A toy company needs a battery walking toy robot for its action-figure range. It is for children aged three and up, who want a figure that walks by itself, lights up and makes noises, and whose arms and head they can pose. The character is an armoured space warrior with a gun on one shoulder. Lights are wanted in the head, chest, belt, shoulders and gun.

It is a cheap product sold by supermarkets, which reopen the price every year. Assembly must stay simple, and new colours must be possible without new tooling.

It walks on hard, level indoor floors in bursts of a few minutes. Children will hold its legs while it runs, push its limbs past their travel and put cells in backwards. None of this may damage it. Adults change the cells, with a tool.

The maker is a general toy factory. It has its own plastics, metalwork, finishing, electronics and packing departments, and suppliers for castings, textiles, rubber, springs, fasteners, motors and print.

| Need | Target or limit |
|---|---|
| Volume | 100,000 a year |
| Supply | 4.5 V from AA cells (IEC LR6, up to 14.5 × 50.5 mm) |
| Running power, all lights on | 2.2 W |
| Standing height | at least 270 mm |
| Carton, inside | 345 × 195 × 115 mm; limbs may be posed to fit |
| Mass with cells | at most 550 g |
| Walking speed | at least 40 mm/s |
| Stands facing up or down a slope of | 5° |
| Accessory in each fist | 15 g; stem 4.5 × 4 mm right, 5.5 × 6.8 mm left |
| Standards | EN 71-1, EN 62115 |

## Design

**What the floor and the child ask of it**

At the mass limit the toy weighs 5.4 N. I take three times that, 16 N, on one leg for being set down hard. The worst load on the drive is a child holding a leg, so the drive must yield before it breaks or stalls.

**Walking without balancing**

A true step puts all the weight on one foot. With feet 56 mm apart and the centre of mass about 167 mm up, the body would lean atan(28/167) = 10° at every step. That needs a leaning mechanism and invites falls. Driven wheels under fixed legs would be simpler, but that is rolling, not walking.

I choose a shuffle. Both feet stay down and swing in opposition. A one-way roller in each toe grips when its foot pushes back and rolls when it goes forward. A spring on its axle brakes it a little, so that the toy does not roll off down a slope.

A foot fixed rigidly to its leg would tilt with it. At 6.4° one end of the 59 mm wheelbase would lift 6.6 mm. So each leg is a parallelogram, a lever and a follower both 129 mm from hip to ankle, and the sole stays level. The hip rods stand 7 mm behind and 12 mm ahead of the body's middle. The weight falls between them and takes up the play of both links.

**From motor to stride**

A crank of 3 mm throw runs in a slot 27 mm above the hip. It swings the lever asin(3/27) = 6.4° each way, and each foot travels 2 × 129 × sin 6.4° = 29 mm. Two feet give 57 mm a turn.

A 130-size brushed motor gives about 0.7 mN·m at 7,000 rpm on 4.5 V. Gears of 9:28, 10:30, 10:34 and 10:38 make 121:1, so the crank turns at 58 rpm. At 65% efficiency it has 0.0007 × 121 × 0.65 = 0.055 N·m. With drag at a fifth of the weight, walking needs 1.1 N × 14.3 mm = 0.016 N·m, or about 0.02 with the arms.

A worm would save a gear but waste more of the battery in friction. The motor stands upright and drives a crown wheel. Laid across, it would take the space beside the gearbox where the leads reach the board.

**When a leg is held**

The motor's stall torque is about 0.7 × 9,375/(9,375 − 7,000) = 2.8 mN·m, or 0.22 N·m at the crank. The third gear therefore sits on eight ramped ridges under a 3.2 N spring and rides over them at 0.08 N·m. At mid-stroke that limits the crank pin to 0.08/0.003 = 27 N and the ankle to 5.6 N. Ribs in the torso stop a lever that is forced past its stroke, which spares the crank pin.

**Arms and head that move two ways**

The arms should swing with the legs yet stay where the child puts them. Each shoulder hub has a 32.5 mm rocker, whose pin drops into an open fork on top of the leg lever. This swings the arm about 8° each way. The arm sits on the hub against an O-ring squeezed by a fifth, so it slips when forced. Stops end its travel at 90° up and 40° down. A level arm with its accessory needs about 0.025 N·m to hold it. I estimate slip at 0.3 N·m, to be tested.

The neck turns 40° each way against a greased O-ring at about 0.06 N·m.

**Shells that open like a book**

At 100,000 a year, injection moulding is the only sensible process for the shells. Torso, head, arms, legs and gun split into halves that leave simple tools, with walls of 1.2 to 1.5 mm and about 1° of draft. The gun is glued; the screws that close the others enter from the back or the inner side. Only the outer leg halves need a side core, for the shin guard's screw.

Armour, forearm guards, feet, soles, hubs, cranks and links are the same piece left and right. Colours follow the pieces, so a new version needs new pellets, not new tools. Only the chest rims and ornament are painted.

- ABS makes the shells, links and gearbox.
- Acetal makes the gears, cranks, shoulder hubs, wheels and pawls, which slide or turn.
- Polycarbonate makes the lenses, and TPE the toe tyres.
- The hip rods are cold-headed 3 mm steel with rolled circlip grooves, which makes no swarf.
- The crankshaft is sawn from 3 mm hexagon bar, which keys the output gear and both cranks without machining.
- The battery contacts are stamped.

Motor, switch, speaker, lamps, plugs, O-rings, toe springs, pins and screws are bought.

**Cells, leads and lights**

Three AA cells lie side by side in the back, where they balance the forearms. Plastic lips stand ahead of the flat contacts. Only a cell's plus pip reaches past them, so a reversed cell stays dead. The cover hooks in at the top and is held by one captive M2 screw in a brass insert.

The motor takes 0.28 A, nine lamps (head, belt, gun, two in the chest, four at the shoulders) 0.09 A and the speaker 0.11 A on average. That is 0.48 A, or 2.16 W. A resettable fuse on the board guards against a short beyond it.

Every lead to the board ends in a keyed plug, seven in all. The arms' leads run through the hollow hubs, and the head's through the neck, with cable ties as strain relief. The supply leads are 125 mm long, so the back can be lifted away while still plugged in.

**Building and mending it**

The two-piece gearbox holds motor, gears and crankshaft, and carries both legs on its rods. It can be run before it meets the torso. Axles, pins and links drop into notches in the sole, and the foot comes down over them and shuts them in. The toe axle's spring is pressed back against its roller as it goes in.

The chassis is screwed into the front torso half. Arms, head and gun are laid in and plugged, and six screws close the back. Service follows the reverse order. The glued lenses and armour are not meant to come off.

**Check against the brief**

- **Volume:** not shown yet; every made piece has a series process, but cavities and cycle times for 100,000 a year have to be worked out.
- **Supply:** met; three 14.5 mm cells at 15 mm pitch take 44.5 mm of the well's 45.2 mm, and a length of 50.5 mm leaves 3.8 mm for the springs.
- **Power:** 2.16 W running by the sum above. That is only 2% under the limit and rests on an estimated motor current, so it is to be tested. With a leg held it rises to about 0.54 × 4.5 = 2.4 W.
- **Height:** met, 300 mm against 270 mm.
- **Carton:** met, 300 × 174 × about 105 mm in 345 × 195 × 115 mm with the arms lowered and the feet at the end of a stride.
- **Mass:** estimated at 410 to 470 g; to be weighed.
- **Speed:** 57 mm a turn less about 7 mm for play and ratchet teeth leaves 50 mm, or 48 mm/s at 4.5 V. To be tested, also on tired cells.
- **Slope:** held facing down by calculation. The toe rollers lock only backward, so with a bearing friction of 0.2 alone the toy would start to roll ahead at about atan(0.2 × 1/6) = 2° to atan(0.2 × 1/4) = 3°. The two tyres together have to hold back 5.4 N × sin 5° = 0.47 N. The 2.5 N spring on each toe axle rubs at a radius of 1.45 mm and presses a wheel's hub on the sole at 1.7 mm. That holds 0.2 × 2.5 N × 3.15/6 = 0.26 N at each tyre, or 0.52 N, before the bearings add theirs. The 1.1 N of drag reckoned for walking has room for that, but speed and current must be measured with it. The toe that grips carries about 1.1 N and now needs a friction of about a third on the floor, so dusty floors must be tried too. Facing up it should not tip: with the centre of mass about 167 mm up and 2 mm ahead of the middle, it tips at atan(23.5/167) = 8° backward and 12° forward. Raised arms take about a degree off the first. On 5° the toes carry only 5.4 N × 9/59 = 0.8 N, so to hold 0.47 N their tyres need a friction of 0.6, less the bearings' help. If floors give less, the tyres must be softer. To be tested.
- **Accessories:** both stems fit, with 0.2 to 0.4 mm of play, so nothing grips them. Each socket needs a rib that does; the hold is then to be tested.
- **Abuse:** the clutch slips well below stall by calculation, and a reversed cell stays dead; endurance is to be tested. The strength of the limbs' stops has to be worked out before release. So has the follower's buckling: 16 N on one toe loads it with 16 × 44.5/19 = 37 N.
- **Standards:** missed at the ankles, where a gap can take a small fingertip and close on it; the rest is to be tested.
- **Price:** not costed. Parts, tools and assembly time have to be reckoned first; with 36 screws, simple assembly isn't shown either.

The weak spots are my own trades. Short feet look right but leave little margin backward. The heel's axle troughs clear the floor by only 1.75 mm, so carpet will stop it. Near the ends of the stroke the crank pushes harder than 5.6 N, so the ankle gaps need a nip test. Before release they must be closed to a child's fingers at every point of the stroke. The leg's front edge lies 27.5 mm ahead of the ankle pin, so it moves 2 × 27.5 × 3/27 = 6.1 mm up and down, from under 1 mm above the foot to 6.6 mm. A rim or soft sleeve that covers this travel, and still lets the leg halves in from the sides, has to be worked out; the model lacks it. It cannot steer.

design.py (build123d, millimetres) builds the pieces and their assembly, and ends with product, the parts list, where each made piece names the folder of its shop programs. Its other words: bodies: what moves as one, the first standing still; joins: how the copies of a body hold; joints: a tree, each at 0 in the pose drawn; stops: copies that meet at the end of a range; loops: pins that close a linkage; couples: gears, screws, belts and cables; followers: pushed along until they touch; rolls: how it runs on the floor; cables: drawn only; order: each copy with the way it comes from, and how far; show: about six seconds of the product at work; along: threaded on before the wire is fixed; yearly: how many are made in a year; spec: the ratings, loads, sizes and flows of such a product; drives: what moves each axis; tools: tool points with their payload. Part 1 of 4:

FILE: design.py
import math
from functools import cache

from build123d import *


# Every moulding is drawn as it lies in its tool, with the draw along z. Half shells part on z = 0.
# A shell is its skin less its core. Halves that face the other way are mirrored in z = 0.

# ---- Mouldings and their fastenings
WALL, LIMB_WALL = 1.5, 1.2
DRAFT = 1
RIB_DRAFT = 0.6
PAST = 3  # skins and cores reach this far past the parting
PLAY = 0.2  # between mouldings that move
SCREW_D, SCREW_HEAD, SCREW_HEAD_H = 2.2, 4.2, 1.8  # pan-head tapping screws
SHORT, LONG, LONGER, THROUGH = 6.5, 9.5, 13, 16  # their lengths
PILOT, CLEAR, BOSS = 1.75, 2.4, 4.2
TUNNEL, TUNNEL_OUT = 4.6, 6.8  # the wells in which the screw heads lie
DOWEL, DOWEL_H = 2, 2.5  # pegs that locate two halves
LED_D, LED_FLANGE = 3, 3.8  # T-1 lamp

# ---- Axes: heights above the floor, and places from the middle
NECK_Y, SHOULDER_Y, CRANK_Y, HIP_Y, ANKLE_Y = 247.5, 222.5, 178, 151, 22
LEG_X, ARM_X = 28, 55.5
THROW = 3
HIP, FOLLOWER = 7, -12  # lever and follower stand behind and ahead of the centre of mass, so the weight takes up the play of both
ROCKER, ROCKER_PIN = 32.5, 4.2  # from the shoulder axis to the pin in the fork of the leg lever
CRANK_POSE, HEAD_POSE = 25, -17
ARM_POSE = {-1: 13.5, 1: 0}  # right and left, downward
ARM_UP, ARM_DOWN, HEAD_TURN = 90, 40, 40  # set by hand, between stops; the stride adds 8 degrees to the arms

# ---- Torso: rows of height, half width, depth and fullness
CHEST = [(127.5, 24, 23, 2.7), (130, 29, 26.5, 2.7), (135, 34.5, 29, 2.7), (141, 38.5, 30.5, 2.8), (147, 40.3, 31.5, 2.8), (153, 40.6, 32, 2.8), (162, 38.3, 31.3, 2.8),
         (170, 34.8, 29.8, 2.7), (174, 33.6, 29.3, 2.6), (179, 34.3, 30.3, 2.5), (188, 36.3, 33, 2.5), (197, 38.3, 35, 2.5), (204, 41.8, 35.4, 2.8), (212, 43, 35.5, 3.4),
         (224, 43, 35.5, 3.8), (234, 43, 35.2, 3.8), (240, 42.8, 32, 3.8), (244, 42.3, 25, 3.8), (246.3, 40.5, 18, 3.8)]
BACK_DEPTHS = [21, 24, 27.5, 29.5, 30.3, 30.3, 28.3, 26.5, 26, 26, 26, 26, 26, 26, 26, 26, 25, 21.5, 17]
BACK = [(y, half, deep, min(n, 3.4)) for (y, half, _, n), deep in zip(CHEST, BACK_DEPTHS)]
TORSO_ENDS = (3.5, 2.1)  # the floor and the roof, measured along the flank
LEG_OPENING = [(10.8, 118), (10.8, 129.7), (21.7, 134.9, 40), (38, 147.4, 6), (50, 148), (50, 118)]
TORSO_SCREWS = [(-32, 244.5), (32, 244.5), (-33.7, 162.5), (33.7, 162.5), (0, 133.5), (0, 124.3)]
TORSO_DOWELS = [(-36.5, 205), (36.5, 205)]
NECK_D = 26.4
NECK_JOURNAL, NECK_FLANGE, NECK_RING_Y, NECK_CORD, NECK_SQUEEZE = 20, 24, 245.3, 1.5, 0.12  # the greased ring presses with 32 N and turns at 0.06 N m
EYE_X, EYE_Y, EYE_Z, EYE_D = 21.2, 224.5, 36, 22  # the two chest windows
RIM_PEGS, RIM_PEG_R, DISC_Z, DISC_T = (90, 210, 330), 14.3, 34.7, 1.2
ORNAMENT = [(0, 213.3), (9.6, 205), (6.4, 191.5), (6.8, 188), (4.6, 184), (4.4, 179), (2.2, 176.2)]
ORNAMENT_Z = 28.6
RIB_PANEL = [(11.5, 203.2), (27, 202.6, 4), (31.2, 198.5, 3), (29.4, 191, 8), (20, 182, 20), (8.2, 176.6)]
RIBS_FROM, RIB_PITCH, RIB_SINK = 177, 5.3, 1.5
BUCKLE = [(3.6, 172), (8.2, 165), (8.2, 158), (4, 150.8)]
BUCKLE_Y, BUCKLE_Z = 161.5, 32.4
BOARD_Y, BOARD_Z, BOARD_SIZE, BOARD_T, BOARD_HOLES, BOARD_CORNER = 226, 23, (56, 24), 1.2, 17, 1.5
WIRE, FINE_WIRE, LED_PITCH, LED_HOLE = 0.9, 0.7, 2.54, 0.9  # 28 and 30 AWG; the chest lamps stand in the board
SERIES = {"PH": (2, 3.9, (-2.8, 1.7), 6, 8, 0.75), "ZH": (1.5, 3, (-2.2, 1.3), 4.5, 5.6, 0.73)}  # JST plugs: pitch, width past the pins, depth, socket's and plug's height, hole
SOCKET_WALL, SOCKET_FLOOR, PLUG_GRIP = 0.5, 1.2, 0.02
SOCKETS = {"Supply": ("PH", 2, [(17, -8.5)]), "Head": ("ZH", 4, [(17, 8.5)]), "Motor": ("ZH", 3, [(-17, 8.5)]),
           "Lamp": ("ZH", 2, [(25, -8.5), (-25, -8.5), (25, 8.5), (-17, -8.5)])}  # series, ways and places beside the gearbox; the lamps' are for arms, cannon and belt
SADDLE_X = 35.5  # blocks that carry the ends of the hip rod
LEVER_STOP = (12.2, 183)  # ribs ahead of and behind each lever take a forced leg off its crank pin

# ---- Battery well for three IEC LR6 (AA) cells, 14.5 x 50.5 at most
PACK_Z = 29
CELL_D, CELL_L, CELL_PITCH, CELL_Z = 14.3, 50.3, 15, 22.5
CONTACT_T, CONTACT_W, CONTACT_H, TAG_HOLE, TAG_BORE, BARB, BARB_AT = 0.3, 10, 13, 4.2, 1.2, 0.4, 3.5
TAB_W, TAB_L, TAB_BENDS = 3.4, 6, (60, 90)  # of an end and a bridge contact, bent over behind the floor
LIP = 0.85  # lower than a cell's pip, so only the plus end reaches a plate and a reversed cell stays dead
SPRING_D, SPRING_WIRE, SPRING_FITTED, SPRING_FREE = 5.5, 0.5, 4, 6.8
WELL_X, WELL_Y, WELL_Z = 22.6, 177, 15.2
WELL_TOP = WELL_Y + CELL_L + SPRING_FITTED + 2 * CONTACT_T
COVER_X, COVER_Y, COVER_TOP, COVER_H, COVER_SCREW = 25.7, 175.3, 237, 10.3, 171.5
HOOK_X, HOOK_W, HOOK_L = 14, 7, 1.8
CAPTIVE_D, CAPTIVE_L, CAPTIVE_THREAD, CAPTIVE_WAIST = 2, 8, 3.4, 1.4  # the cover's waisted M2 screw
CAPTIVE_SEAT, CAPTIVE_WEB, INSERT_D, INSERT_L = 4.8, 1.2, 3, 4  # the web that keeps it in the cover, and its brass insert
SWITCH_AT, SWITCH_SIZE, SWITCH_LEVER, SWITCH_TRAVEL = (-30, 206), (6.9, 12.7, 8), (3, 4, 4), 4
STRAP_SCREW = 8.7  # above and below the switch

# ---- Head: rows as for the torso
FACE = [(254, 13.9, 16, 2.2), (257, 15.2, 18.3, 2.1), (263, 16.3, 20.3, 2.1), (270, 16.8, 21.5, 2.1), (277, 16.9, 22, 2.2), (284, 16.5, 21, 2.2), (290, 14.6, 17.3, 2.2), (294, 11.5, 13, 2.2), (295.6, 8.5, 10, 2.2)]
SKULL = [(y, half, deep, 2.5) for (y, half, _, _), deep in zip(FACE, (17, 18.5, 20, 20.6, 20.6, 19.3, 16.3, 12.8, 10))]
HEAD_SCREWS = [(0, 295), (0, 251.5)]
EAR_Y = 282
VISOR = [(0, 276), (15.4, 276), (15.2, 272.3), (8, 268.6), (4.2, 268.4), (2.2, 272.6), (0, 272.6)]
VISOR_T, VISOR_Z = 1.3, 12.4
JAW = [(0, 262), (4.4, 262), (5.9, 260.3), (6.7, 254.3), (0, 254.3)]
JAW_Z = 15.2
SPEAKER_Y, SPEAKER_Z, SPEAKER_D = 273, 8.5, 28
SOUND_HOLES = [(0, 0), *[(s * r, 0) for s in (-1, 1) for r in (5.5, 11)], *[(0, s * r) for s in (-1, 1) for r in (5.8, 11.8)], *[(s * 7.8, t * 8.6) for s in (-1, 1) for t in (-1, 1)]]
VISOR_LAMP, NECK_WIRES = (279.6, 14), (5.6, 251.5)

# ---- Cannon on the right shoulder
CANNON_AT, CANNON_D, CANNON_FRONT, CANNON_REAR, CANNON_LENS = (-36.3, 264.3), 20, 10.3, 16, 14.4
CANNON_RIBS = (58, 130, 207, 0)
MOUNT_Y = 250.2
CANNON_FOOT = [(-40, MOUNT_Y + 0.15), (-23.4, MOUNT_Y + 0.15), (-23.4, 246.6), (-19.8, 246.6), (-20.6, 254), (-27, 263.5), (-39.5, 259)]
CANNON_WIRE_X = -26.3

# ---- Arms, from the shoulder axis: x backward, y upward. Rows of front edge, rear edge, height and fullness
ARM_TILT, ARM_H = 27, 11
SHOULDER_R, SHOULDER_TOP, SHOULDER_STEP = 14, 15.5, 14.3
ARM = [(-14.3, -1.7, 5.6, -12, 10.3, 4.5), (-18.5, -10, 1.6, -22.5, 10.4, 4.5), (-22, -16.3, -4, -33.5, 10.5, 4), (-25.5, -18.2, -10.5, -43, 10.7, 3.6), (-30, -17.8, -20, -48.4, 10.8, 3.2),
       (-36, -18.4, -30, -49.3, 10.8, 3), (-42, -21.6, -39, -48.8, 10.7, 3), (-47.5, -26.5, -47, -48.2, 10.4, 3.6), (-56, -27.8, -56, -47.8, 10.2, 4)]
ARM_SCREWS = [(-24, -34.5), (-57.8, -38.5)]
ARM_DOWELS = [(-7.5, -19), (-76, -41.5)]
CUFF, HAND, HAND_Y = (-62.5, -54.3), (-84, -61), (-47, -25.5)
FIST_SOCKET_X, FIST_SOCKET = -73, {-1: (5, 2.2), 1: (6, 3.6)}
DOME_D, DOME_H, DOME_PEGS = 24, 13.3, (90, 210, 330)
GUARD = [(0, 11.2, 5.4, 3), (6, 11.3, 5.5, 3), (20, 13, 6.5, 3), (36, 16.2, 8, 3), (43, 17.3, 8.5, 3), (47.5, 13.4, 8, 3), (51, 7, 7, 3)]
GUARD_AT, GUARD_TURN, GUARD_PEGS = (-54, -38.7, 11.8), -94, (10, 30)
BLADE = (3, 7)  # the armour's tenon in the arm
ARMOUR_UP, WING_EDGE = 1.5, 20
WING_LAMP = (81.5, 15.5)
ARM_EYE, RING_CORD, SQUEEZE = 4, 2, 0.2  # the arm's eye, and the O-ring that the hub's cap presses on it
HUB_X, HUB_BARREL, HUB_JOURNAL, HUB_SPIGOT, HUB_WIRE, HUB_HOLE = 30.1, 23.4, 21, 11, 3.3, 2
HUB_STEPS = (32.5, 39.8, ARM_X - ARM_H, ARM_X - ARM_H + ARM_EYE + RING_CORD * (1 - SQUEEZE))  # ends of rocker, barrel, journal and spigot
STOP_R, STOP_H, STOP_ARC = 7.2, 2.5, 36  # the lug on the hub that ends the arm's travel
ARM_WIRES = (-10, 4.8)  # a slotted web in the upper arm anchors the lamps' wires, behind a loop of slack
CAP_T, DOG, DOG_H = 2.6, (2.5, 4.6, -1.5, 1.5), 1.4  # two dogs keep the cap from turning on its screw

# ---- Legs: rows of height, front, rear, half width and fullness
LEG = [(31, -20.5, 18.8, 14.8, 4), (36, -20.8, 20, 15.1, 3.8), (45, -21, 20.3, 15.2, 3.3), (55, -21.5, 20.5, 16, 3), (66, -22, 17.5, 16.2, 3), (76, -23, 12.5, 15, 3), (84, -23.5, 12, 14.7, 3),
       (93, -23.5, 12.3, 14.7, 3), (102, -22.5, 12, 14.2, 2.8), (114, -24, 15, 15.6, 2.8), (126, -23.5, 16, 16.3, 2.8), (135, -20.1, 15.6, 16.2, 2.9), (141, -16.6, 14, 15, 3), (144, -14.5, 11.5, 13, 3), (145.2, -12.7, 9.3, 11.4, 3)]
KNEE, THIGH_OUT = (-5.3, 91), 1.2  # above the knee the thigh bulges outward
ANKLE_CUFF = [(33.5, -21.5, 21.2, 15.9, 4), (35, -21.7, 21.8, 16.3, 4), (41, -21.9, 22, 16.4, 3.7), (42.5, -21.7, 21.4, 16, 3.6)]
LEVER_SCREWS, KNEE_SCREW = [(2, 134), (5, 50)], (-19.1, 88)
LEG_DOWELS = [(-18.6, 118), (14.5, 54)]
SHIN_Z = 10.5  # the shin guard's rear edge, ahead of the leg's axis
SHIN = [(35, 20.3, 23.3, 5), (44, 20.2, 21.5, 4.6), (58, 20.3, 21, 4.4), (72, 20.6, 22, 4), (82, 20.3, 23.5, 3.6), (92, 19.3, 23, 3.4), (100, 18, 21.3, 3.2), (108, 16.5, 18.8, 3)]
SHIN_SCREW_Y = 63
SHIN_PEG_Y, SHIN_SEAT = 42, 23.5
LINK_T, LINK_HUB, HIP_HUB, ROD_D, PIN_D, CRANK_PIN = 3.4, 7, 5.5, 3, 2, 5  # lever and follower
LINK_PLAY = 0.1  # in their eyes
LEVER = [(2.2, -131, 1.8), (3.2, -100), (3.2, -50), (5.2, -25), (5.2, 4), (0.6, 23), (1.2, 33), (-2.4, 43, 1), (-11.6, 43, 1), (-15.2, 33), (-15.4, -30), (-14.6, -50), (-8.4, -90), (-2.2, -131, 1.8)]  # from the hip
LEVER_POCKETS = [[(2, -23, 1), (0, -50, 1), (0, -94, 1), (-4.6, -94, 1), (-11.4, -50, 1), (-12.2, -23, 1)], [(0.8, 7, 1), (-1.4, 17, 1), (-12, 17, 1), (-12, 7, 1)]]
FOLLOWER_LINK = [(2, -131, 1.8), (3.1, -88), (3.1, -40), (2, 2, 1.8)]  # its rear edge
GUSSET = 3.6  # under the lever's hub: it passes side loads to the leg's shells

# ---- Feet: the side view, with corner radii
FOOT = [(-47, 0), (26.8, 0), (22.6, 27.5, 4), (-25, 27.5, 26), (-44.4, 15, 9)]
WELT = [(-48.2, 0), (27.8, 0), (27.5, 7.7, 0.6), (-47.9, 8.2, 0.6)]
FOOT_RIM = [(-50, 5.2), (30, 2.6)]  # its lower edge rises toward the toe
FOOT_HALF, FOOT_LEAN, FOOT_TAPER = 21.6, 9, 4.6  # half width at the ankle, and the angles at which the flanks lean in and run in to the toe
COLLAR = (-17.4, 14.4, -11.6, 11.6, 6)
PISTON_X, PISTON_BAY = 4.2, 9.4
WHEEL_D, WHEEL_W, WHEEL_HUB, TYRE_D, TYRE_W, TYRE_SEAT = 8, 1.6, 3.4, 12, 5.6, 8
TOE_SPRING, TOE_WIRE, TOE_COILS, TOE_FREE, TOE_FITTED = 3.2, 0.3, 6, 6.6, 3.4  # 6 coils in all, of which 4 work, give 2.5 N between roller and sole: its drag holds the toy on a slope
AXLES = {"front": ((-37.5, TYRE_D / 2), 14.4), "rear": ((21.6, WHEEL_D / 2), 18.4)}  # place and half track; the toe stands on its tyre, and its wheels only catch a tilt
SOLE_Z, SOLE_TOP, SOLE_SCREWS, SOLE_BOSS = 5.2, 6.5, [(-19.4, 0), (15.3, 0)], 8.8
PAWL_AT, PAWL_BACK, PAWL_LIFT, RATCHET_D, RATCHET_TEETH, RATCHET_DEPTH, RATCHET_W = (-27, 11.8), (-6, 1.5), 16, 9, 13, 0.9, 3.8
FOOT_PINS, FOOT_PIN, CHEEK = [(HIP, ANKLE_Y), (FOLLOWER, ANKLE_Y), PAWL_AT], 18, LINK_HUB + PLAY

# ---- Gearbox: x backward, y upward
MODULE, PRESSURE, SHIFT, BACKLASH = 0.5, 20, 0.3, 0.1
MOTOR_TEETH, CROWN_TEETH, PINION_TEETH, SECOND_TEETH, THIRD_TEETH, OUTPUT_TEETH = 9, 28, 10, 30, 34, 38
RATIO = CROWN_TEETH / MOTOR_TEETH * SECOND_TEETH * THIRD_TEETH * OUTPUT_TEETH / PINION_TEETH**3
PINION_L, PINION_COLLAR, PINION_BORE = 6.5, 3, 1.94  # 3% tight on the motor's plain shaft
CROWN_ROOT, CROWN_BACK, GEAR_W, SECOND_FACE, THIRD_FACE, OUTPUT_FACE = 3.05, 4.3, 2, -0.4, -3.8, -5.3  # places across the gearbox
CLUTCH_R, CLUTCH_T, DOGS, DOG_RISE, DOG_RAMP = 6.5, 1.2, 8, 0.5, 35  # the third gear rides over its pinion's ridges at 0.08 N m on the crank; walking takes 0.02
CLUTCH_WHEEL, CLUTCH_LIFT, CLUTCH_CAP, GEAR_HUB = 2.5, 0.8, (3.4, 6.6, 7.5), 3.9  # the wheel's width and travel; the cap's end, seat and back
CLUTCH_SPRING, CLUTCH_WIRE, CLUTCH_COILS, CLUTCH_FREE = 5.2, 0.5, 5, 10.5  # 3.2 N in mesh, 3.8 N on the ridges
CLUTCH_FITTED = CLUTCH_CAP[1] - THIRD_FACE - CLUTCH_WHEEL
CROWN_AT, SECOND_WAY = (-4, 194), 200
MOTOR_D, MOTOR_FLATS, MOTOR_L, MOTOR_Y = 20.1, 15.1, 25, 208  # size 130
MOTOR_BOSS = (10, 2.3)  # on its end cap
CASE = [(-16.6, 146.4, 4.5), (11.9, 146.4, 4.5), (11.9, 186, 6), (8.6, 196, 8), (8.6, 219, 3), (12.3, 222, 2), (12.3, 234.4, 2), (-15.7, 234.4, 2), (-15.7, 210, 3), (-23.7, 204, 4), (-23.2, 175, 10), (-16.6, 165, 8)]
CASE_H, CASE_WALL, CASE_SCREWS = 11, 1.2, [(-2.5, 158), (-20.9, 202.7), (9.5, 226.4)]
EAR_AT, EAR_T = (16.5, 198, 14), 3  # the gearbox's ears on their bosses
SHAFT_AF, SHAFT_L, CRANK_JOURNAL, CRANK_X, CRANK_FACE = 3, 46, 7.4, 9.3, LEG_X - LINK_T / 2 - 0.3
CRANK_BACK = CRANK_FACE - 2.2
GEAR_PIN, HIP_ROD, FOLLOWER_ROD = 24, 76.4, 70.5
PIN_FLOOR = GEAR_PIN / 2 + 0.3  # of the gear pins' sockets, which take the longest pin of ISO 2338
GEAR_BOSS, THRUST_BOSS = 4.3, 3.6  # round those sockets; the one under the clutch pinion is slim, to clear the output gear's teeth
WASHER_D, WASHER_BORE, WASHER_T, WASHER_X = 7, 3.2, 0.5, LEG_X + HIP_HUB + 0.1  # ISO 7089 M3, outside each link
CLIP_GROOVE, CLIP_SLOT, CLIP_T, CLIP_X = 2.8, 0.5, 0.4, WASHER_X + WASHER_T  # DIN 471 3 x 0.4
CLIP_BACK, CLIP_LUG, CLIP_GAP, CLIP_HOLE = 0.8, (1.7, 1.9), 0.8, 1
CROWN_TOOTH = [(6.9, 0.5, 3.1), (6.9, 0.15, 2), (7.8, 0.76, 3.1), (7.8, 0.09, 2)]  # radius, half width and height of its corners


# ======== Shapes that the pieces are built from
def tan(degrees):
    return math.tan(math.radians(degrees))


def polar(r, degrees, about=(0, 0)):
    return about[0] + r * math.cos(math.radians(degrees)), about[1] + r * math.sin(math.radians(degrees))


def rect(x0, x1, y0, y1, r=0):
    return [(x0, y0, r), (x1, y0, r), (x1, y1, r), (x0, y1, r)]


def flip(points, side=-1):
    return [(side * p[0], *p[1:]) for p in points]


def both(points):
    """A symmetric outline or set of corners from its right half."""
    return [*points, *flip([p for p in points[::-1] if p[0]])]


def outline(points, z, inset=0):
    """A closed wire through corners (x, y) or (x, y, radius), moved inward by inset."""
    spots = [Vector(p[0], p[1], z) for p in points]
    way = math.copysign(1, sum(a.cross(b).Z for a, b in zip(spots, spots[1:] + spots[:1])))
    corners = []
    for k, point in enumerate(points):
        a, b = (spots[k] - spots[k - 1]).normalized(), (spots[(k + 1) % len(spots)] - spots[k]).normalized()
        tip = spots[k] + Vector(0, 0, way).cross(a + b) * (inset / (1 + a.dot(b)))
        if len(point) > 2 and point[2]:
            r, half = max(point[2] - inset * math.copysign(1, way * a.cross(b).Z), 0.2), math.acos(a.dot(b)) / 2
            corners.append((tip - a * r * math.tan(half), tip + (b - a).normalized() * r * (1 / math.cos(half) - 1), tip + b * r * math.tan(half)))
        else:
            corners.append((tip,))
    edges = []
    for corner, after in zip(corners, corners[1:] + corners[:1]):
        edges += [Edge.make_three_point_arc(*corner)] if len(corner) > 1 else []
        edges.append(Edge.make_line(corner[-1], after[0]))
    return Wire(edges)


def pad(points, z0, z1, draft=DRAFT, inset=0, at=None):
    """A drafted extrusion that narrows from z0 to z1. The outline holds at z0, or at the height at."""
    slope = tan(draft) * math.copysign(1, z1 - z0)
    wires = [outline(points, z, inset + (z - (z0 if at is None else at)) * slope) for z in (z0, z1)]
    return Solid.make_loft(wires, True) if draft else Solid.extrude(Face(wires[0]), (0, 0, z1 - z0))


def peg(at, d, z0, z1, draft=0):
    """A round peg, d across at z0, that narrows toward z1 (a negative draft widens it)."""
    plane, high = Plane((*at[:2], z0), (1, 0, 0), (0, 0, z1 - z0)), abs(z1 - z0)
    return Solid.make_cone(d / 2, d / 2 - high * tan(draft), high, plane) if draft else Solid.make_cylinder(d / 2, high, plane)


def turned(profile, at=(0, 0, 0), axis=(0, 0, 1)):
    """A revolve of the outline (radius, height) or (radius, height, corner radius), closed along its axis."""
    face = Plane.XZ * Face(outline([(0, profile[0][1])] * bool(profile[0][0]) + profile + [(0, profile[-1][1])] * bool(profile[-1][0]), 0))
    return Plane(at, (1, 0, 0) if axis[2] else (0, 0, -1), axis) * Solid.revolve(face, 360, Axis.Z)


def sector(r0, r1, first, last, z0, z1):
    """A part of a ring, between two angles."""
    return Solid.revolve(Rot(0, 0, first) * (Plane.XZ * Face(outline(rect(r0, r1, z0, z1), 0))), last - first, Axis.Z)


def facets(corners):
    """The faceted solid that spans these corners."""
    with BuildPart() as block:
        ConvexPolyhedron(corners)
    return block.part.solid()


def bar(a, b, d):
    """A round bar with ball ends from a to b."""
    long, r = (Vector(b) - Vector(a)).length, d / 2
    edges = [Edge.make_three_point_arc((0, 0, -r), (0.6 * r, 0, -0.8 * r), (r, 0, 0)), Edge.make_line((r, 0, 0), (r, 0, long)),
             Edge.make_three_point_arc((r, 0, long), (0.6 * r, 0, long + 0.8 * r), (0, 0, long + r)), Edge.make_line((0, 0, long + r), (0, 0, -r))]
    way = Vector(b) - Vector(a)
    return Plane(a, way.cross(way.cross(Vector(0, 0, 1))), way) * Solid.revolve(Face(Wire(edges)), 360, Axis.Z)


def behind(z=0):
    """All that lies on the core's side of the parting."""
    return Solid.make_box(600, 600, 100, Plane((-300, -200, z - 100)))


def blend(rows, at, stations):
    """The row at that station, on curves through the rows that never overshoot them."""
    rates = [[(v - u) / (t - s) for u, v in zip(a, b)] for a, b, s, t in zip(rows, rows[1:], stations, stations[1:])]
    slopes = [rates[0], *([2 * p * q / (p + q) if p * q > 0 else 0 for p, q in zip(a, b)] for a, b in zip(rates, rates[1:])), rates[-1]]
    k = max(min(sum(s <= at for s in stations) - 1, len(rows) - 2), 0)
    h = stations[k + 1] - stations[k]
    t = (at - stations[k]) / h
    return [(1 + 2 * t) * (1 - t) ** 2 * a + t * (1 - t) ** 2 * h * p + t * t * (3 - 2 * t) * b + t * t * (t - 1) * h * q for a, b, p, q in zip(rows[k], rows[k + 1], slopes[k], slopes[k + 1])]


def arch(a, b, high, n, lean, tilt=Vector()):
    """A section that stands on the parting from a to b. n is its fullness: 2 an ellipse, 7 nearly square."""
    middle, half, poles = (a + b) / 2, (b - a) / 2, []
    crown = (2 + (1 + tan(15) ** n) ** (-1 / n)) / 3
    for k in range(-1, 14):
        u, v = polar(1, 15 * min(max(k, 0), 12))
        size = (abs(u) ** n + abs(v) ** n) ** (1 / n)
        z = high * v / size / crown if 0 <= k <= 12 else -PAST
        poles.append(middle + half * (u / size * (1 - lean * z / half.length)) + tilt * z + Vector(0, 0, z))
    return Wire([Edge.make_bspline(poles, [0] * 3 + list(range(13)) + [12] * 3, 3), Edge.make_line(poles[-1], poles[0])])


def body(rows, wall=0, start=None, end=None):
    """A smooth half body through rows (height, half width, depth, fullness), (height, from, to, depth, fullness) or (x, y, x, y, depth, fullness).
    With wall it is the room inside, which stops short of the ends by the wall, or by start and end."""
    rows = [r if len(r) == 6 else (r[1], r[0], r[2], r[0], *r[3:]) if len(r) == 5 else (-r[1], r[0], r[1], r[0], *r[2:]) for r in rows]
    stations = [0]
    for p, q in zip(rows, rows[1:]):
        stations.append(stations[-1] + (math.dist(p[:2], q[:2]) + math.dist(p[2:4], q[2:4])) / 2)
    first, last = wall if start is None else start, stations[-1] - (wall if end is None else end)
    count, wires = min(max(round((last - first) / 3.5), 7), 34), []
    for k in range(count):
        s = first + (last - first) * (k / (count - 1) - 0.08 * math.sin(2 * math.pi * k / (count - 1)))
        row, before, after = (blend(rows, min(max(max(min(s, stations[-1]), 0) + d, 0), stations[-1]), stations) for d in (0, -1, 1))
        a, b = Vector(*row[:2]), Vector(*row[2:4])
        across, runs = (b - a).normalized(), [Vector(after[i] - before[i], after[i + 1] - before[i + 1]) for i in (0, 2)]
        along = Vector(0, 0, 1).cross(across)
        along *= math.copysign(1, along.dot(runs[0] + runs[1]))
        steep = [min(run.length / abs(run.dot(along)), 3) for run in runs]
        rise = min(math.hypot(1, 2 * (after[4] - before[4]) / along.dot(runs[0] + runs[1])), 3)
        over = along * (min(s, 0) + max(s - stations[-1], 0))
        tilt = along * tan(1.2) * (max(1 - (s - first) / 12, 0) - max(1 - (last - s) / 12, 0))
        wires.append(arch(a + across * wall * steep[0] + over, b - across * wall * steep[1] + over, row[4] - wall * rise, row[5], tan(1.5) * max(steep) ** 1.5, tilt))
    return Solid.make_loft(wires)


def relief(form, high, *shapes, bevel=25):
    """Raised work with bevelled edges that follows the form. Shapes are outlines, or circles (x, y, diameter)."""
    def level(x, y):
        return max(point.Z for point, _ in form.find_intersection_points(Axis((x, y, 0), (0, 0, 1))))

    solids = []
    for shape in shapes:
        rim = [polar(shape[2] / 2, a, shape) for a in range(0, 360, 60)] if isinstance(shape, tuple) else shape
        xs, ys = [p[0] for p in rim], [p[1] for p in rim]
        x, y, u, v = (min(xs) + max(xs)) / 2, (min(ys) + max(ys)) / 2, (max(xs) - min(xs)) / 4, (max(ys) - min(ys)) / 4
        z, a, b = level(x, y), (level(x + u, y) - level(x - u, y)) / (2 * u), (level(x, y + v) - level(x, y - v)) / (2 * v)
        sags = [0, *(level(p[0], p[1]) - z - a * (p[0] - x) - b * (p[1] - y) for p in rim)]
        flat = max(sags) - min(sags) < 0.45
        z0, z1, lean = min(sags) - (0.5 if flat else 1.2), high if flat else max(sags) + high + 0.7, bevel / max(1, (max(sags) - min(sags)) / 1.2)
        stamp = peg(shape, shape[2] + 2 * (high - z0) * tan(lean), z0, z1, lean) if isinstance(shape, tuple) else pad(shape, z0, z1, lean, at=high if flat else z1 - 0.7)
        stamp = stamp.transform_geometry(Matrix([[1, 0, 0, 0], [0, 1, 0, 0], [a, b, 1, z - a * x - b * y]]))
        solids += [stamp] if flat else (stamp & Pos(0, 0, high) * form).solids()
    return solids


def slot(a, b, wide):
    """The outline of a bar with round ends from a to b."""
    way = math.degrees(math.atan2(b[1] - a[1], b[0] - a[0]))
    return [(*polar(wide / math.sqrt(2), way + turn, end), 0.48 * wide) for end, turn in ((b, -45), (b, 45), (a, 135), (a, 225))]


def posts(places, d=BOSS, z0=-PAST - 1, z1=45):
    """Bosses that stand on the inside of a shell."""
    return [peg(at, d + 2 * min(z0, 0) * tan(RIB_DRAFT), z0, z1, -RIB_DRAFT) for at in places]


def pilot(at, deep, z=0):
    """A tapping screw's hole, with its lead-in."""
    return turned([(CLEAR / 2, z - 1), (CLEAR / 2, z), (PILOT / 2 + 0.03, z + 0.5), (PILOT / 2 + 0.03 - deep * tan(RIB_DRAFT), z + deep)], (*at, 0))


def well(at, z=0, floor=WALL):
    """The well for a screw's head, and the hole in its floor."""
    return turned([(CLEAR / 2, z - 1), (CLEAR / 2, z + floor), (TUNNEL / 2, z + floor), (TUNNEL / 2 + 45 * tan(RIB_DRAFT), z + 45)], (*at, 0))


def socket(at, d, z0, z1):
    """A drafted blind hole for a pin, d across at its end, with a lead-in."""
    r = d / 2 + (z1 - z0) * tan(RIB_DRAFT)
    return turned([(r + 0.2, z0 - 0.3), (r + 0.2, z0), (r, z0 + 0.2), (d / 2, z1)], (*at, 0))


def dowel(at):
    return turned([(DOWEL / 2 - 0.4, -DOWEL_H), (DOWEL / 2 - 0.05, 0.4 - DOWEL_H), (DOWEL / 2 - 0.05, 0.5)], (*at, 0))


def dowel_hole(at, deep=DOWEL_H + 0.5):
    return turned([(DOWEL / 2 + 0.3, -1), (DOWEL / 2 + 0.3, 0), (DOWEL / 2, 0.3), (DOWEL / 2 - deep * tan(RIB_DRAFT), deep)], (*at, 0))


def shell(skin, core, mirrored=False):
    """A moulding: its skin less its core."""
    with BuildPart() as moulding:
        add(skin)
        add(core, mode=Mode.SUBTRACT)
        if mirrored:
            mirror(about=Plane.XY, mode=Mode.REPLACE)
    return moulding.part


# ======== Torso
def torso_fittings(front):
    """What both halves carry on the parting: collar, shoulder bearings, mounts, the lugs on the hips and the crotch."""
    deep = 12 if front else 13.5
    return [turned([(16.8, 245), (15.2, NECK_Y - 0.2), (NECK_JOURNAL / 2, NECK_Y)], axis=(0, 1, 0)),
            *[turned([(12.9, 40.5), (12.4, 43.9), (HUB_JOURNAL / 2 - 0.5, 44.2)], (0, SHOULDER_Y, 0), (s, 0, 0)) for s in (-1, 1)],
            pad([(24.3, 242), (39.5, 242), (39.5, 254), (36.3, 254), (35.3, 252.6), (28.5, 252.6), (27.5, 254), (24.3, 254)], -PAST, deep, 1.5),
            facets([(x, y, z) for x0, x1, y, top in ((27.6, 36.2, 251.5, 9), (28.6, 35.2, 258, 5.6)) for x in (x0, x1) for z in (-PAST, top)] + [(x, 258.2, -PAST) for x in (28.4, 35.4)] + [(x, 251.4, -PAST) for x in (27.3, 36.5)]),
            pad(rect(-40, -23.7, 242, MOUNT_Y), -PAST, deep, 1, at=0),
            *[facets(flip([(32, 174.5, -PAST), (35.3, 173.4, -PAST), (36.9, 168.2, -PAST), (34, 167.4, -PAST), (30.5, 174, 10), (33.8, 172.9, 9), (35.4, 168.5, 9), (32, 167.8, 10)], s)) for s in (-1, 1)],
            pad(rect(-5.7, 5.7, 120.7, 128.5, 1), -PAST, 13.5, 1, at=0)]


def torso_openings():
    """Ways for the neck, the shoulder hubs and the cannon, and the room in the left mount."""
    seat, bearing = NECK_JOURNAL / 2 + (1 - NECK_SQUEEZE) * NECK_CORD, (NECK_JOURNAL + PLAY) / 2
    room, thrust, journal = HUB_BARREL / 2 + 0.4, HUB_STEPS[1] + PLAY, (HUB_JOURNAL + PLAY) / 2
    return [turned([(seat, 240), (seat, NECK_RING_Y + 0.9), (bearing, NECK_RING_Y + 0.9), (bearing, 249), (1, 250)], axis=(0, 1, 0)),
            *[turned([(room, 36), (room, thrust), (journal, thrust), (journal, 45), (1, 46)], (0, SHOULDER_Y, 0), (s, 0, 0)) for s in (-1, 1)],
            pad(rect(26, 37.8, 241, 251), -1, 10.3, 1), *[pad(rect(x, x + 3.2, 241, 248.5), -1, 10.3, 1) for x in (-38.4, -28.6)], pad(rect(30, 33.8, 250, 256.4), -1, 4, 2),
            pad(rect(-36.2, -24.6, 240, 251.5), -1, WALL + 0.02, 2)]


def torso_ribs():
    """Thrust faces of the shoulders, saddles of the hip rod and stops of the levers."""
    reach, high = LEVER_STOP
    ribs = [(rect(HUB_STEPS[1] + PLAY, 48, SHOULDER_Y - 13.3, SHOULDER_Y + 13.3), 0), (rect(SADDLE_X, 48, HIP_Y - 2.9, HIP_Y + 2.9), 0), (rect(LEG_X - 1.2, LEG_X + 1.2, high - 3, high + 3), reach)]
    return [pad(flip(r, s), z or -PAST - 1, 45, -RIB_DRAFT, at=z) for s in (-1, 1) for r, z in ribs]


def rod_notch():
    """The hip rod's ends lie in a notch of the rear saddles."""
    r, end = ROD_D / 2 + 0.05, HIP_ROD / 2 + PLAY
    return pad(rect(-end, end, HIP_Y - r, HIP_Y + r), -1, HIP + r, RIB_DRAFT, at=HIP + r)


def rod_keepers():
    """Tongues of the front shell shut them in."""
    return [pad(flip(rect(SADDLE_X + 0.1, HIP_ROD / 2, HIP_Y - ROD_D / 2, HIP_Y + ROD_D / 2), s), 0.5, ROD_D / 2 + 0.05 - HIP, RIB_DRAFT) for s in (-1, 1)]


def leg_openings():
    return [pad(flip(LEG_OPENING, s), 45, -PAST - 1, DRAFT, at=0) for s in (-1, 1)]


def ribbed_chest():
    """The floor of the two sunk panels under the chest: five rounded ribs."""
    wires = []
    for k in range(-2, 23):
        y, half, deep, n = blend(CHEST, RIBS_FROM + k * RIB_PITCH / 4, [r[0] for r in CHEST])
        sink = (RIB_SINK, 0.7, 0.3, 0.7)[k % 4]
        wires.append(arch(Vector(sink / 2 - half, y), Vector(half - sink / 2, y), deep - sink, n, tan(1.5)))
    return Solid.make_loft(wires)


@cache
def torso_front_skin():
    chest, ribs = body(CHEST), ribbed_chest()
    cog, dial, strap = (-21.5, 153.4), (19.8, 162.9), ((20, 150.8), (27.8, 154.7))
    with BuildPart() as skin:
        add(chest)
        add([pad(flip(RIB_PANEL, s), 45, 5, DRAFT, at=30) - ribs for s in (-1, 1)], mode=Mode.SUBTRACT)
        add(relief(chest, 0.8, both([(0, 229.8), (4.8, 237.6)]),
                   *[flip([(14.5, 171.6), (27.6, 172.6), (34.8, 158), (35.6, 151, 3), (24, 141.5, 8), (14.5, 138.5)], s) for s in (-1, 1)]))  # collar badge, hip plates
        add(relief(chest, 1.15, [(16.2, 142), (32, 151.8), (28.2, 158.8), (16.2, 154)], [(-16.2, 142), (-33.2, 152), (-33.9, 159.6), (-16.2, 158)]))  # their panels
        add(relief(chest, 1.6, *[rect(x - 0.7, x + 0.7, y - 1.8, y + 1.8) for x, y in ((-25.3, 169.6), (-20, 168.8), (20.6, 169.3), (26, 169.8))],  # belt loops
                   *[[(x, y), (x + 2.1, y - 0.4), (x + 2.1, y + 2.1), (x, y + 2.5)] for x, y in ((-31.4 + 2.8 * k, 163 - 0.5 * k) for k in range(6))],  # cartridge belt
                   (*dial, 7.6), *[[(x, y), (x + 0.6, y + 0.3), (x - 0.3, y + 2.1), (x - 0.9, y + 1.8)] for k in range(3) for x, y in ((23.2 + 1.2 * k, 147.4 + 0.6 * k), (22.6 + 1.2 * k, 154.2 + 0.6 * k))]))  # dial, and ribs beside the strap
        add(relief(chest, 1.95, slot(*strap, 3.6)))
        add(relief(chest, 2.1, [polar(r, 45 * k + a, dial) for k in range(8) for r, a in ((3.6, 7), (3.6, 38), (2.6, 39), (2.6, 51))], bevel=6))  # the dial's notches
        add(relief(chest, 2, [polar(r, 40 * k + a, cog) for k in range(9) for r, a in ((3.2, -11), (4.8, -5), (4.8, 5), (3.2, 11))], bevel=6))
        add(relief(chest, 1.7, *[rect(x, x + 0.6, 154.5, 158.6) for x in (-32.9, -31.1, -29.3)]))  # vents
        add(relief(chest, 1.3, *[rect(29.6 + 0.6 * k, 32 + 0.6 * k, 165 - 2.1 * k, 165.8 - 2.1 * k) for k in range(5)]))
        add(relief(chest, 1.5, [(28.8, 166.2), (29.6, 166.2), (32.4, 156.2), (31.6, 156.2)]))  # the ladder's rail
        add(relief(chest, 2.5, (*cog, 2.8), (*strap[0], 1.8), (*strap[1], 2.6)))
        add([turned([(20, 18), (17.9, 33.6, 3), (16.9, EYE_Z)], (s * EYE_X, EYE_Y, 0)) for s in (-1, 1)])  # the bosses of the chest windows
        add(facets(both([(13.7, 128, 15), (13.7, 173.2, 15), (13.2, 172.8, 28), (13, 129, 24), (10.4, 172.4, 33.2), (10.5, 152, 35.4), (10, 140, 35.4), (9.7, 134.5, 33.8), (9.5, 130, 28)])))  # buckle plate
        add(pad([(-19, 242.2), (0, 239.8, 40), (19, 242.2), (17, 246.9), (-17, 246.9)], -PAST, 22, 1.5, at=5) & Pos(0, 1.2, 0.8) * chest)  # yoke
        add(facets(both([(7.6, 242, 8), (7.2, 247.1, 8), (6.8, 246.6, 22), (6.8, 242, 29.5), (6.6, 244.4, 28)])))  # collar plate
        add(torso_fittings(True) + rod_keepers())
        add([turned([(0, -1.9), (r, -1.6, 1.4), (r, 1.6, 1.4), (0, 1.9)], (x, 243, 11.5), (1, 0, 0)) for x, r in ((31.9, 8.3), (-35.3, 6.9), (-26.8, 6.9))])  # hoses
        add([turned([(LED_D / 2 + 0.15, BOARD_Z), (LED_D / 2 + 0.15, BOARD_Z + 2.4), (2.6, BOARD_Z + 2.4), (EYE_D / 2 - 1, DISC_Z - 0.5), (EYE_D / 2 - 1, DISC_Z), (EYE_D / 2, DISC_Z), (EYE_D / 2, 40)], (s * EYE_X, EYE_Y, 0)) for s in (-1, 1)], mode=Mode.SUBTRACT)  # light funnels
        add([peg(polar(RIM_PEG_R, a, (s * EYE_X, EYE_Y)), DOWEL, 30, 40) for s in (-1, 1) for a in RIM_PEGS], mode=Mode.SUBTRACT)
        add([pad(both(ORNAMENT), 45, ORNAMENT_Z, DRAFT, -0.1, ORNAMENT_Z), pad(both(BUCKLE), 45, BUCKLE_Z, DRAFT, -0.1, BUCKLE_Z),
             pad(rect(-5.3, 5.3, 141, 149.4), 40, 34.6, 10, at=34.6), peg((0, BUCKLE_Y), LED_D + 0.06, 28, 34)], mode=Mode.SUBTRACT)
        add(leg_openings(), mode=Mode.SUBTRACT)
    return skin.part


@cache
def torso_front_core():
    room, deeper = body(CHEST, WALL, *TORSO_ENDS), body(CHEST, WALL + 1.2)
    ears = [(s * EAR_AT[0], EAR_AT[1]) for s in (-1, 1)]
    board = [(0, BOARD_Y + s * BOARD_HOLES / 2) for s in (-1, 1)]
    with BuildPart() as core:
        add(room)
        add([turned([(18.3, 17), (15.8, EYE_Z - WALL)], (s * EYE_X, EYE_Y, 0)) for s in (-1, 1)])
        add(facets(both([(11.6, 130.2, 15), (11.6, 171, 15), (11.2, 170.6, 27.5), (9, 170.3, 31), (9, 141, 33), (8.6, 135.5, 31.9), (10.8, 130.8, 24)])))
        add([pad(flip([(10.2, 204.6), (45, 204.6), (45, 192), (21, 180.5), (6.3, 174.4)], s), 45, 13, DRAFT, at=30) - deeper for s in (-1, 1)], mode=Mode.SUBTRACT)  # the wall follows the sunk panels
        add([turned([(3.5, BOARD_Z + 1.2), (EYE_D / 2 + 1, 33.2), (EYE_D / 2 + 1.5, 40)], (s * EYE_X, EYE_Y, 0)) for s in (-1, 1)], mode=Mode.SUBTRACT)
        add([pad(rect(s * EYE_X - 0.6, s * EYE_X + 0.6, EYE_Y + t * 6, EYE_Y + t * 10), BOARD_Z, 33, -RIB_DRAFT) for s in (-1, 1) for t in (-1, 1)], mode=Mode.SUBTRACT)  # back the board under its sockets
        add([pad(both(ORNAMENT), 45, ORNAMENT_Z - WALL, DRAFT, -1.5, ORNAMENT_Z), pad(rect(-12.5, 12.5, 149.5, 172), 45, BUCKLE_Z - WALL, DRAFT, at=BUCKLE_Z)], mode=Mode.SUBTRACT)
        add(torso_ribs(), mode=Mode.SUBTRACT)
        add(torso_openings())
        add(posts(TORSO_SCREWS[:5] + TORSO_DOWELS) + posts(ears, z0=EAR_AT[2]) + posts(board, z0=BOARD_Z), mode=Mode.SUBTRACT)
        add(pad(rect(-36, -25, 239, 252), -2, WALL + 0.02, 2))  # the cannon's tongue lies on its boss
        add([behind(), *[pad(flip(rect(2.3, 4.1, 122.3, 126.8), s), -1, 11.8, RIB_DRAFT) for s in (-1, 1)]])
        add(rod_keepers(), mode=Mode.SUBTRACT)
        add([pilot(at, deep, WALL if k == 0 else 0) for k, (at, deep) in enumerate(zip(TORSO_SCREWS, (9, 10.5, 14, 14, 19, 11.5)))])
        add([pilot(at, 13, EAR_AT[2]) for at in ears] + [pilot(at, 10, BOARD_Z) for at in board] + [dowel_hole(at, 14) for at in TORSO_DOWELS])
    return core.part


def make_torso_front():
    return shell(torso_front_skin(), torso_front_core())


def battery_well():
    """The well, with ribs between the cells and lips that hold the contacts."""
    with BuildPart() as pocket:
        add(pad(rect(-WELL_X, WELL_X, WELL_Y, WELL_TOP), PACK_Z + 2, WELL_Z, RIB_DRAFT, at=WELL_Z))
        add([pad(rect(s * CELL_PITCH / 2 - 1.7, s * CELL_PITCH / 2 + 1.7, WELL_Y + 7, WELL_TOP - 7), WELL_Z - 0.5, WELL_Z + 3, 19) for s in (-1, 1)], mode=Mode.SUBTRACT)
        for end, way in ((WELL_TOP, -1), (WELL_Y, 1)):
            for edge, to in ((-CELL_PITCH - CONTACT_W / 2, -1), (CONTACT_W / 2, 1), (CELL_PITCH - CONTACT_W / 2, -1), (CELL_PITCH + CONTACT_W / 2, 1)):
                lip = [(3, -0.5), (3, CONTACT_T + LIP), (-1.1, CONTACT_T + LIP), (-1.1, CONTACT_T + 0.02), (0, CONTACT_T + 0.02), (0, -0.5)]
                add(pad([(-way * (edge + to * u), end + way * v) for u, v in lip], WELL_Z - 1, WELL_Z + 6, RIB_DRAFT, at=WELL_Z + BARB_AT), mode=Mode.SUBTRACT)
    return pocket.part


@cache
def torso_rear_skin():
    back = body(BACK)
    with BuildPart() as skin:
        add(back)
        add(relief(back, 0.5, both([(7.5, 130.5), (8, 134.5), (17, 135.5, 4), (22.3, 143, 5), (19, 149.3, 3), (11, 149.3), (11, 146), (0, 146)]),
                   *[flip([(11.5, 150.5), (17.5, 151), (21, 165), (11.5, 165)], s) for s in (-1, 1)]))  # seat panels
        add(relief(back, 1, rect(-8.4, 8.4, 147.5, 151.6, 0.8), rect(-8.4, 8.4, 138.6, 142.6, 0.8), rect(-25, 25, 166, 173)))
        add([facets(both([(37.4, 192.5, -PAST), (38.2, 241.8, -PAST), (37.3, 241, 23), (36.6, 193.2, 26.5), (35.6, 193.5, PACK_Z), (35.6, 215, PACK_Z), (28, 240.6, PACK_Z)])),  # the pack
             facets(both([(30, 171.4, 10), (30, 196, 10), (28.2, 172.3, PACK_Z), (28.2, 195, PACK_Z)])),
             pad(rect(-9.2, 9.2, 158.5, 174), 20, PACK_Z, 2)])
        add(torso_fittings(False))
        add([pad(rect(s * 32 - 7.3, s * 32 + 7.3, 239, 248.6), 5, 22, 2) for s in (-1, 1)])  # blocks round the shoulder screws
        add([pad(flip(rect(COVER_X + 0.6, 40, y - 0.25, y + 0.25), s), PACK_Z - 0.3, 35, -10) for s in (-1, 1) for y in (198.6, 213.6)], mode=Mode.SUBTRACT)  # the pack's seams
        add([battery_well(), pad(rect(-7, 7, 158, 170), 40, PACK_Z, 2, at=PACK_Z)], mode=Mode.SUBTRACT)
        add([pad(rect(s * HOOK_X - HOOK_W / 2 - 0.3, s * HOOK_X + HOOK_W / 2 + 0.3, COVER_TOP - WALL - HOOK_L - 0.2, COVER_TOP + 0.15), 26, 32, 0) for s in (-1, 1)], mode=Mode.SUBTRACT)
        add([pad(rect(way * x - TAB_W / 2 - 0.3, way * x + TAB_W / 2 + 0.3, end, end + way), 12, WELL_Z + 0.5, 0)
             for end, way in ((WELL_TOP, -1), (WELL_Y, 1)) for x in (-CELL_PITCH, CELL_PITCH / 2)], mode=Mode.SUBTRACT)  # for the contacts' tabs
        add([Pos(*SWITCH_AT) * pad(rect(-2.4, 2.4, -4.5, 4.5), 25, 32, 0), turned([(INSERT_D / 2, PACK_Z - INSERT_L - 1), (INSERT_D / 2, PACK_Z - 0.3), (INSERT_D / 2 + 0.3, PACK_Z), (INSERT_D / 2 + 0.3, 35)], (0, COVER_SCREW, 0))], mode=Mode.SUBTRACT)
        add([well(at, WALL if k == 0 else 0) for k, at in enumerate(TORSO_SCREWS)], mode=Mode.SUBTRACT)
        add(leg_openings(), mode=Mode.SUBTRACT)
    return skin.part

@cache
def torso_rear_core():
    with BuildPart() as core:
        add(body(BACK, WALL, *TORSO_ENDS))
        add([facets(both([(35.7, 194.2, -1), (36.4, 240.1, -1), (35.6, 239.4, 22.3), (35, 194.9, 26), (34.4, 195.1, PACK_Z - WALL), (34.6, 214.6, PACK_Z - WALL), (27.2, 239.2, PACK_Z - WALL)])),
             facets(both([(28.2, 173.2, 9), (28.2, 197, 9), (26.7, 173.9, PACK_Z - WALL), (26.7, 196.5, PACK_Z - WALL)]))])
        add(torso_ribs(), mode=Mode.SUBTRACT)
        add(torso_openings())
        add(pad(rect(-WELL_X - 1.4, WELL_X + 1.4, WELL_Y - 1.4, WELL_TOP + 1.4), 45, WELL_Z - WALL, RIB_DRAFT, at=WELL_Z), mode=Mode.SUBTRACT)
        add(posts([(0, COVER_SCREW)], 2 * INSERT_D, PACK_Z - INSERT_L - 1 - WALL), mode=Mode.SUBTRACT)  # the cover's boss
        wide, long, high = SWITCH_SIZE
        back, straps = PACK_Z - WALL - high, [(SWITCH_AT[0], SWITCH_AT[1] + s * STRAP_SCREW) for s in (-1, 1)]
        add([Pos(*SWITCH_AT) * pad(rect(-7, 7, -7.6, 7.6), 45, back + high / 2, RIB_DRAFT, at=back), *posts(straps, z0=back)], mode=Mode.SUBTRACT)  # the switch's seat
        add([Pos(*SWITCH_AT) * pad(rect(-wide / 2, wide / 2, -long / 2, long / 2), back + high, back, -RIB_DRAFT, -0.05), *[pilot(at, SHORT, back) for at in straps]])
        add([pad(flip(rect(11.15, 12.5, 241.8, 246), s), 45, 7, RIB_DRAFT, at=10) for s in (-1, 1)], mode=Mode.SUBTRACT)  # the neck's stops
        add(pad(rect(-2.6, 2.6, 127, TORSO_SCREWS[4][1]), 45, -PAST, RIB_DRAFT, at=0), mode=Mode.SUBTRACT)  # ties the lowest well to the floor
        add(posts(TORSO_SCREWS[:5], TUNNEL_OUT) + posts(TORSO_DOWELS), mode=Mode.SUBTRACT)
        add([behind(), rod_notch(), pad(rect(-36, -25, 239, 252), -2, WALL + 0.02, 2)])
        add([dowel(at) for at in TORSO_DOWELS], mode=Mode.SUBTRACT)
    return core.part


def make_torso_rear():
    return shell(torso_rear_skin(), torso_rear_core(), True)


def cover_form(wall):
    """The battery cover's lid, or with wall the room under it."""
    x, y0, y1, top = COVER_X - wall, COVER_Y + wall, COVER_TOP - wall, COVER_H - wall
    return facets(both([(x, y0, -wall), (x, y1, -wall), (x - 0.3, y0 + 0.3, top - 6), (x - 0.3, y1 - 0.3, top - 4), (x - 1.2, y1 - 4.6, top), (x - 1.2, 201, top), (x - 1.2, 191, top - 1.2), (x - 1.2, y0 + 1, top - 5.2)]))


@cache
def cover_skin():
    lid = cover_form(0)
    with BuildPart() as skin:
        add(lid)
        add(relief(lid, 0.5, rect(-21, 21, 205.5, 230.5, 1), *[flip(rect(8.5, 23, 182, 202.5), s) for s in (-1, 1)],
                   *[rect(x - 0.45, x + 0.45, 177, 180.6) for s in (-1, 1) for x in (s * (10.5 + 2 * k) for k in range(7))]))  # panels and grilles
        add([turned([(4.9, COVER_H - 0.5), (4.6, COVER_H + 1.9, 0.5), (0, COVER_H + 2.2)], (s * 12.5, 218.5, 0)) for s in (-1, 1)])
        add([Pos(s * 12.5, 218.5) * Rot(0, 0, s * 52) * pad(rect(-3, 3, -0.35, 0.35), COVER_H + 1.6, COVER_H + 3, -5) for s in (-1, 1)], mode=Mode.SUBTRACT)  # their slots
        add([pad(rect(-4, 4, 212.5, 226, 1), COVER_H, COVER_H + 0.9, 25), *[turned([(1, COVER_H + 0.5), (0.7, COVER_H + 1.5)], (s * 2.6, 224.2, 0)) for s in (-1, 1)]])  # the plate between them
        add([facets([(s * 16 + x, y, z) for x, y, z in ((-1.3, 183.6, 7.2), (1.3, 183.6, 7.2), (0, 184.2, 9.1), (0, 190.6, 9.5), (0, 190.8, 8.6))]) for s in (-1, 1)])  # pointed ribs
        add([turned([(1.6, COVER_H), (1.1, COVER_H + 1.2)], (s * 16.5, 207.5, 0)) for s in (-1, 1)])
        add([facets([(s * x, y, z) for x in (5.5, 17) for y, z in ((233, COVER_H + 1), (238, COVER_H + 1), (233.3, COVER_H - 1.3), (238, COVER_H - 4.6))]) for s in (-1, 1)], mode=Mode.SUBTRACT)  # finger notches
        add([pad(rect(-6.6, 6.6, 165, 184.5), 0, 7.6, 2), pad(rect(-4.6, 4.6, 160, 166, 1), 0, 2.6, 2)])  # the latch
        add([pad(rect(s * HOOK_X - HOOK_W / 2, s * HOOK_X + HOOK_W / 2, COVER_TOP - WALL, COVER_TOP - 0.05), -3.3, 0.5, 0) for s in (-1, 1)])  # hooks
        add([pad(rect(s * HOOK_X - HOOK_W / 2, s * HOOK_X + HOOK_W / 2, COVER_TOP - 1, COVER_TOP + HOOK_L), -3.3, -WALL - PLAY, 0) for s in (-1, 1)])
        add(turned([(PILOT / 2, 1), (PILOT / 2, CAPTIVE_SEAT), (TUNNEL / 2, CAPTIVE_SEAT), (TUNNEL / 2 + 0.1, 14)], (0, COVER_SCREW, 0)), mode=Mode.SUBTRACT)
    return skin.part


@cache
def cover_core():
    with BuildPart() as core:
        add(cover_form(WALL))
        add([pad(rect(-25, 25, y - 0.55, y + 0.55), 12, CELL_Z + CELL_D / 2 + 0.3 - PACK_Z, RIB_DRAFT, at=3) for y in (192, 211)], mode=Mode.SUBTRACT)  # ribs that keep the cells down
        add([pad(rect(-5.1, 5.1, 166.5, 183), -1, 6, DRAFT), *[peg((s * 12.5, 218.5), 6.4, 7, COVER_H + 0.3, 5) for s in (-1, 1)]])
        add(posts([(0, COVER_SCREW)], TUNNEL_OUT, z1=7), mode=Mode.SUBTRACT)
        add([behind(), peg((0, COVER_SCREW), CLEAR + 0.4, -1, CAPTIVE_SEAT - CAPTIVE_WEB, RIB_DRAFT)])  # the screw's thread draws back into this, under the web
        add([pad(rect(s * HOOK_X - HOOK_W / 2, s * HOOK_X + HOOK_W / 2, COVER_TOP - WALL, COVER_TOP + HOOK_L), -3.3, 0, 0) for s in (-1, 1)], mode=Mode.SUBTRACT)
    return core.part


def make_battery_cover():
    return shell(cover_skin(), cover_core(), True)


def make_switch_strap():
    """It takes the thumb's push on the switch."""
    with BuildPart() as strap:
        with BuildSketch():
            RectangleRounded(SWITCH_SIZE[0], 2 * STRAP_SCREW + 5, 2)
            RectangleRounded(2.2, SWITCH_SIZE[1] - 1.3, 0.5, mode=Mode.SUBTRACT)
            with GridLocations(0, 2 * STRAP_SCREW, 1, 2):
                Circle(CLEAR / 2, mode=Mode.SUBTRACT)
        extrude(amount=WALL)
    return strap.part


def rim_ring(outer):
    """A chest rim's ring, with the rebate that holds the lens and three pegs."""
    with BuildPart() as ring:
        with BuildSketch(Plane.XZ):
            Polygon((12.7, 0), (outer, 0), (outer, 1.2), (outer - 0.7, 2), (12.9, 2.2), (12.4, 3), (11.4, 3), (11.4, 1.05), (12.7, 1.05), align=None)
        revolve(axis=Axis.Z)
        add([dowel(polar(RIM_PEG_R, a)) for a in RIM_PEGS])
    return ring.part


def make_toothed_rim():
    with BuildPart() as rim:
        add(rim_ring(15.4))
        with PolarLocations(0, 6):
            add(facets([(x, s * y, z) for s in (-1, 1) for x, y, z in ((12.8, 3.5, 0), (17.4, 2.3, 0), (12.8, 3.5, 1.2), (17.4, 2.3, 1.2), (12.8, 2.6, 3.4), (16.6, 1.7, 2.9))]))
        with PolarLocations(14.7, 6), Locations((0, -0.8, 3.6), (0, 0.8, 3.6)):
            Box(2.4, 0.7, 2, mode=Mode.SUBTRACT)
    return rim.part


def make_studded_rim():
    with BuildPart() as rim:
        add(rim_ring(16))
        with PolarLocations(0, 4):
            add(facets([(12, -4, 1.5), (12, 4, 1.5), (15.8, 0, 1.5), (12.2, 0, 3.5), (15.4, 0, 2.5)]))
        add([turned([(1.35, 1.5), (1.15, 2.9)], (*polar(14.1, 90 * k + a), 0)) for k in range(4) for a in (31, 59)])
    return rim.part


def make_chest_lens():
    with BuildPart() as lens:
        with BuildSketch(Plane.XZ):
            with BuildLine():
                Polyline((9.8, 2.4), (10, 0), (12.6, 0), (12.6, 1), (11.25, 1), (11.1, 3.4))
                RadiusArc((11.1, 3.4), (1, 4.2), -78)
                Polyline((1, 4.2), (0, 4.2), (0, 3), (1, 3))
                RadiusArc((1, 3), (9.8, 2.4), 80)
            make_face()
        revolve(axis=Axis.Z)
    return lens.part


def make_colour_disc():
    """Frosted, so that the lamp behind lights all of it."""
    with BuildPart() as disc:
        add(turned([(EYE_D / 2 - 0.1, 0), (EYE_D / 2 - 0.1, DISC_T), (4.2, DISC_T), (3.9, 2 * DISC_T), (2.9, 2 * DISC_T), (2.6, DISC_T)]))
        with PolarLocations(7.2, 6, 40):
            add(turned([(1.9, DISC_T - 0.2), (1.7, DISC_T + 0.6, 0.8), (0, DISC_T + 0.8)]))
    return disc.part


def make_ornament():
    with BuildPart() as ornament:
        add(facets(both([(0, 213.3, 0), (9.6, 205, 0), (6.1, 190.2, 0), (0, 213.1, 7.8), (9.4, 204.9, 7.6), (6, 190.5, 5.8), (0, 202.4, 11.4), (0, 191, 9.2)])))  # the gem
        add(pad(both([(0, 195.6, 2), (3.4, 194, 2), (6.8, 188, 1.5), (4.6, 184, 2), (4.4, 179, 2), (2.2, 176.2, 2)]), 0, 12, DRAFT) & Pos(0, 189, 9) * Rot(14, 0, 0) * behind())
        with Locations(Location((0, 189.2, 9), (14, 0, 0)), Location((0, 181, 7), (14, 0, 0))):  # two eyes
            add(turned([(3.6, -0.5), (3, 1.1), (2.2, 1.1), (1.6, 0.3)]))
        add([facets(both([(0, 211.4, -1), (7.9, 204.6, -1), (4.4, 189.5, -1), (0, 211.1, 6.6), (7.6, 204.5, 6.3), (4.2, 190, 4.6), (0, 202.4, 9.6), (0, 191, 7.3)])),
             facets(both([(2.9, 178.2, -1), (3.3, 191, -1), (2.6, 178.5, 4.5), (3, 190.5, 7.4)]))], mode=Mode.SUBTRACT)
    return ornament.part


def make_buckle_lens():
    def cut_stone(inset, z0, top):
        rings = ((1, z0), (0.985, 2.4 - inset), (0.72, top - 1.2), (0.3, top))
        return facets([((x - inset) * k * s, BUCKLE_Y + (y - BUCKLE_Y - math.copysign(inset, y - BUCKLE_Y) * (x < 5)) * k, z) for x, y in BUCKLE for k, z in rings for s in (-1, 1)])

    with BuildPart() as lens:
        add(cut_stone(0, 0, 5.6))
        add(cut_stone(1.4, -1, 4.2), mode=Mode.SUBTRACT)
    return lens.part
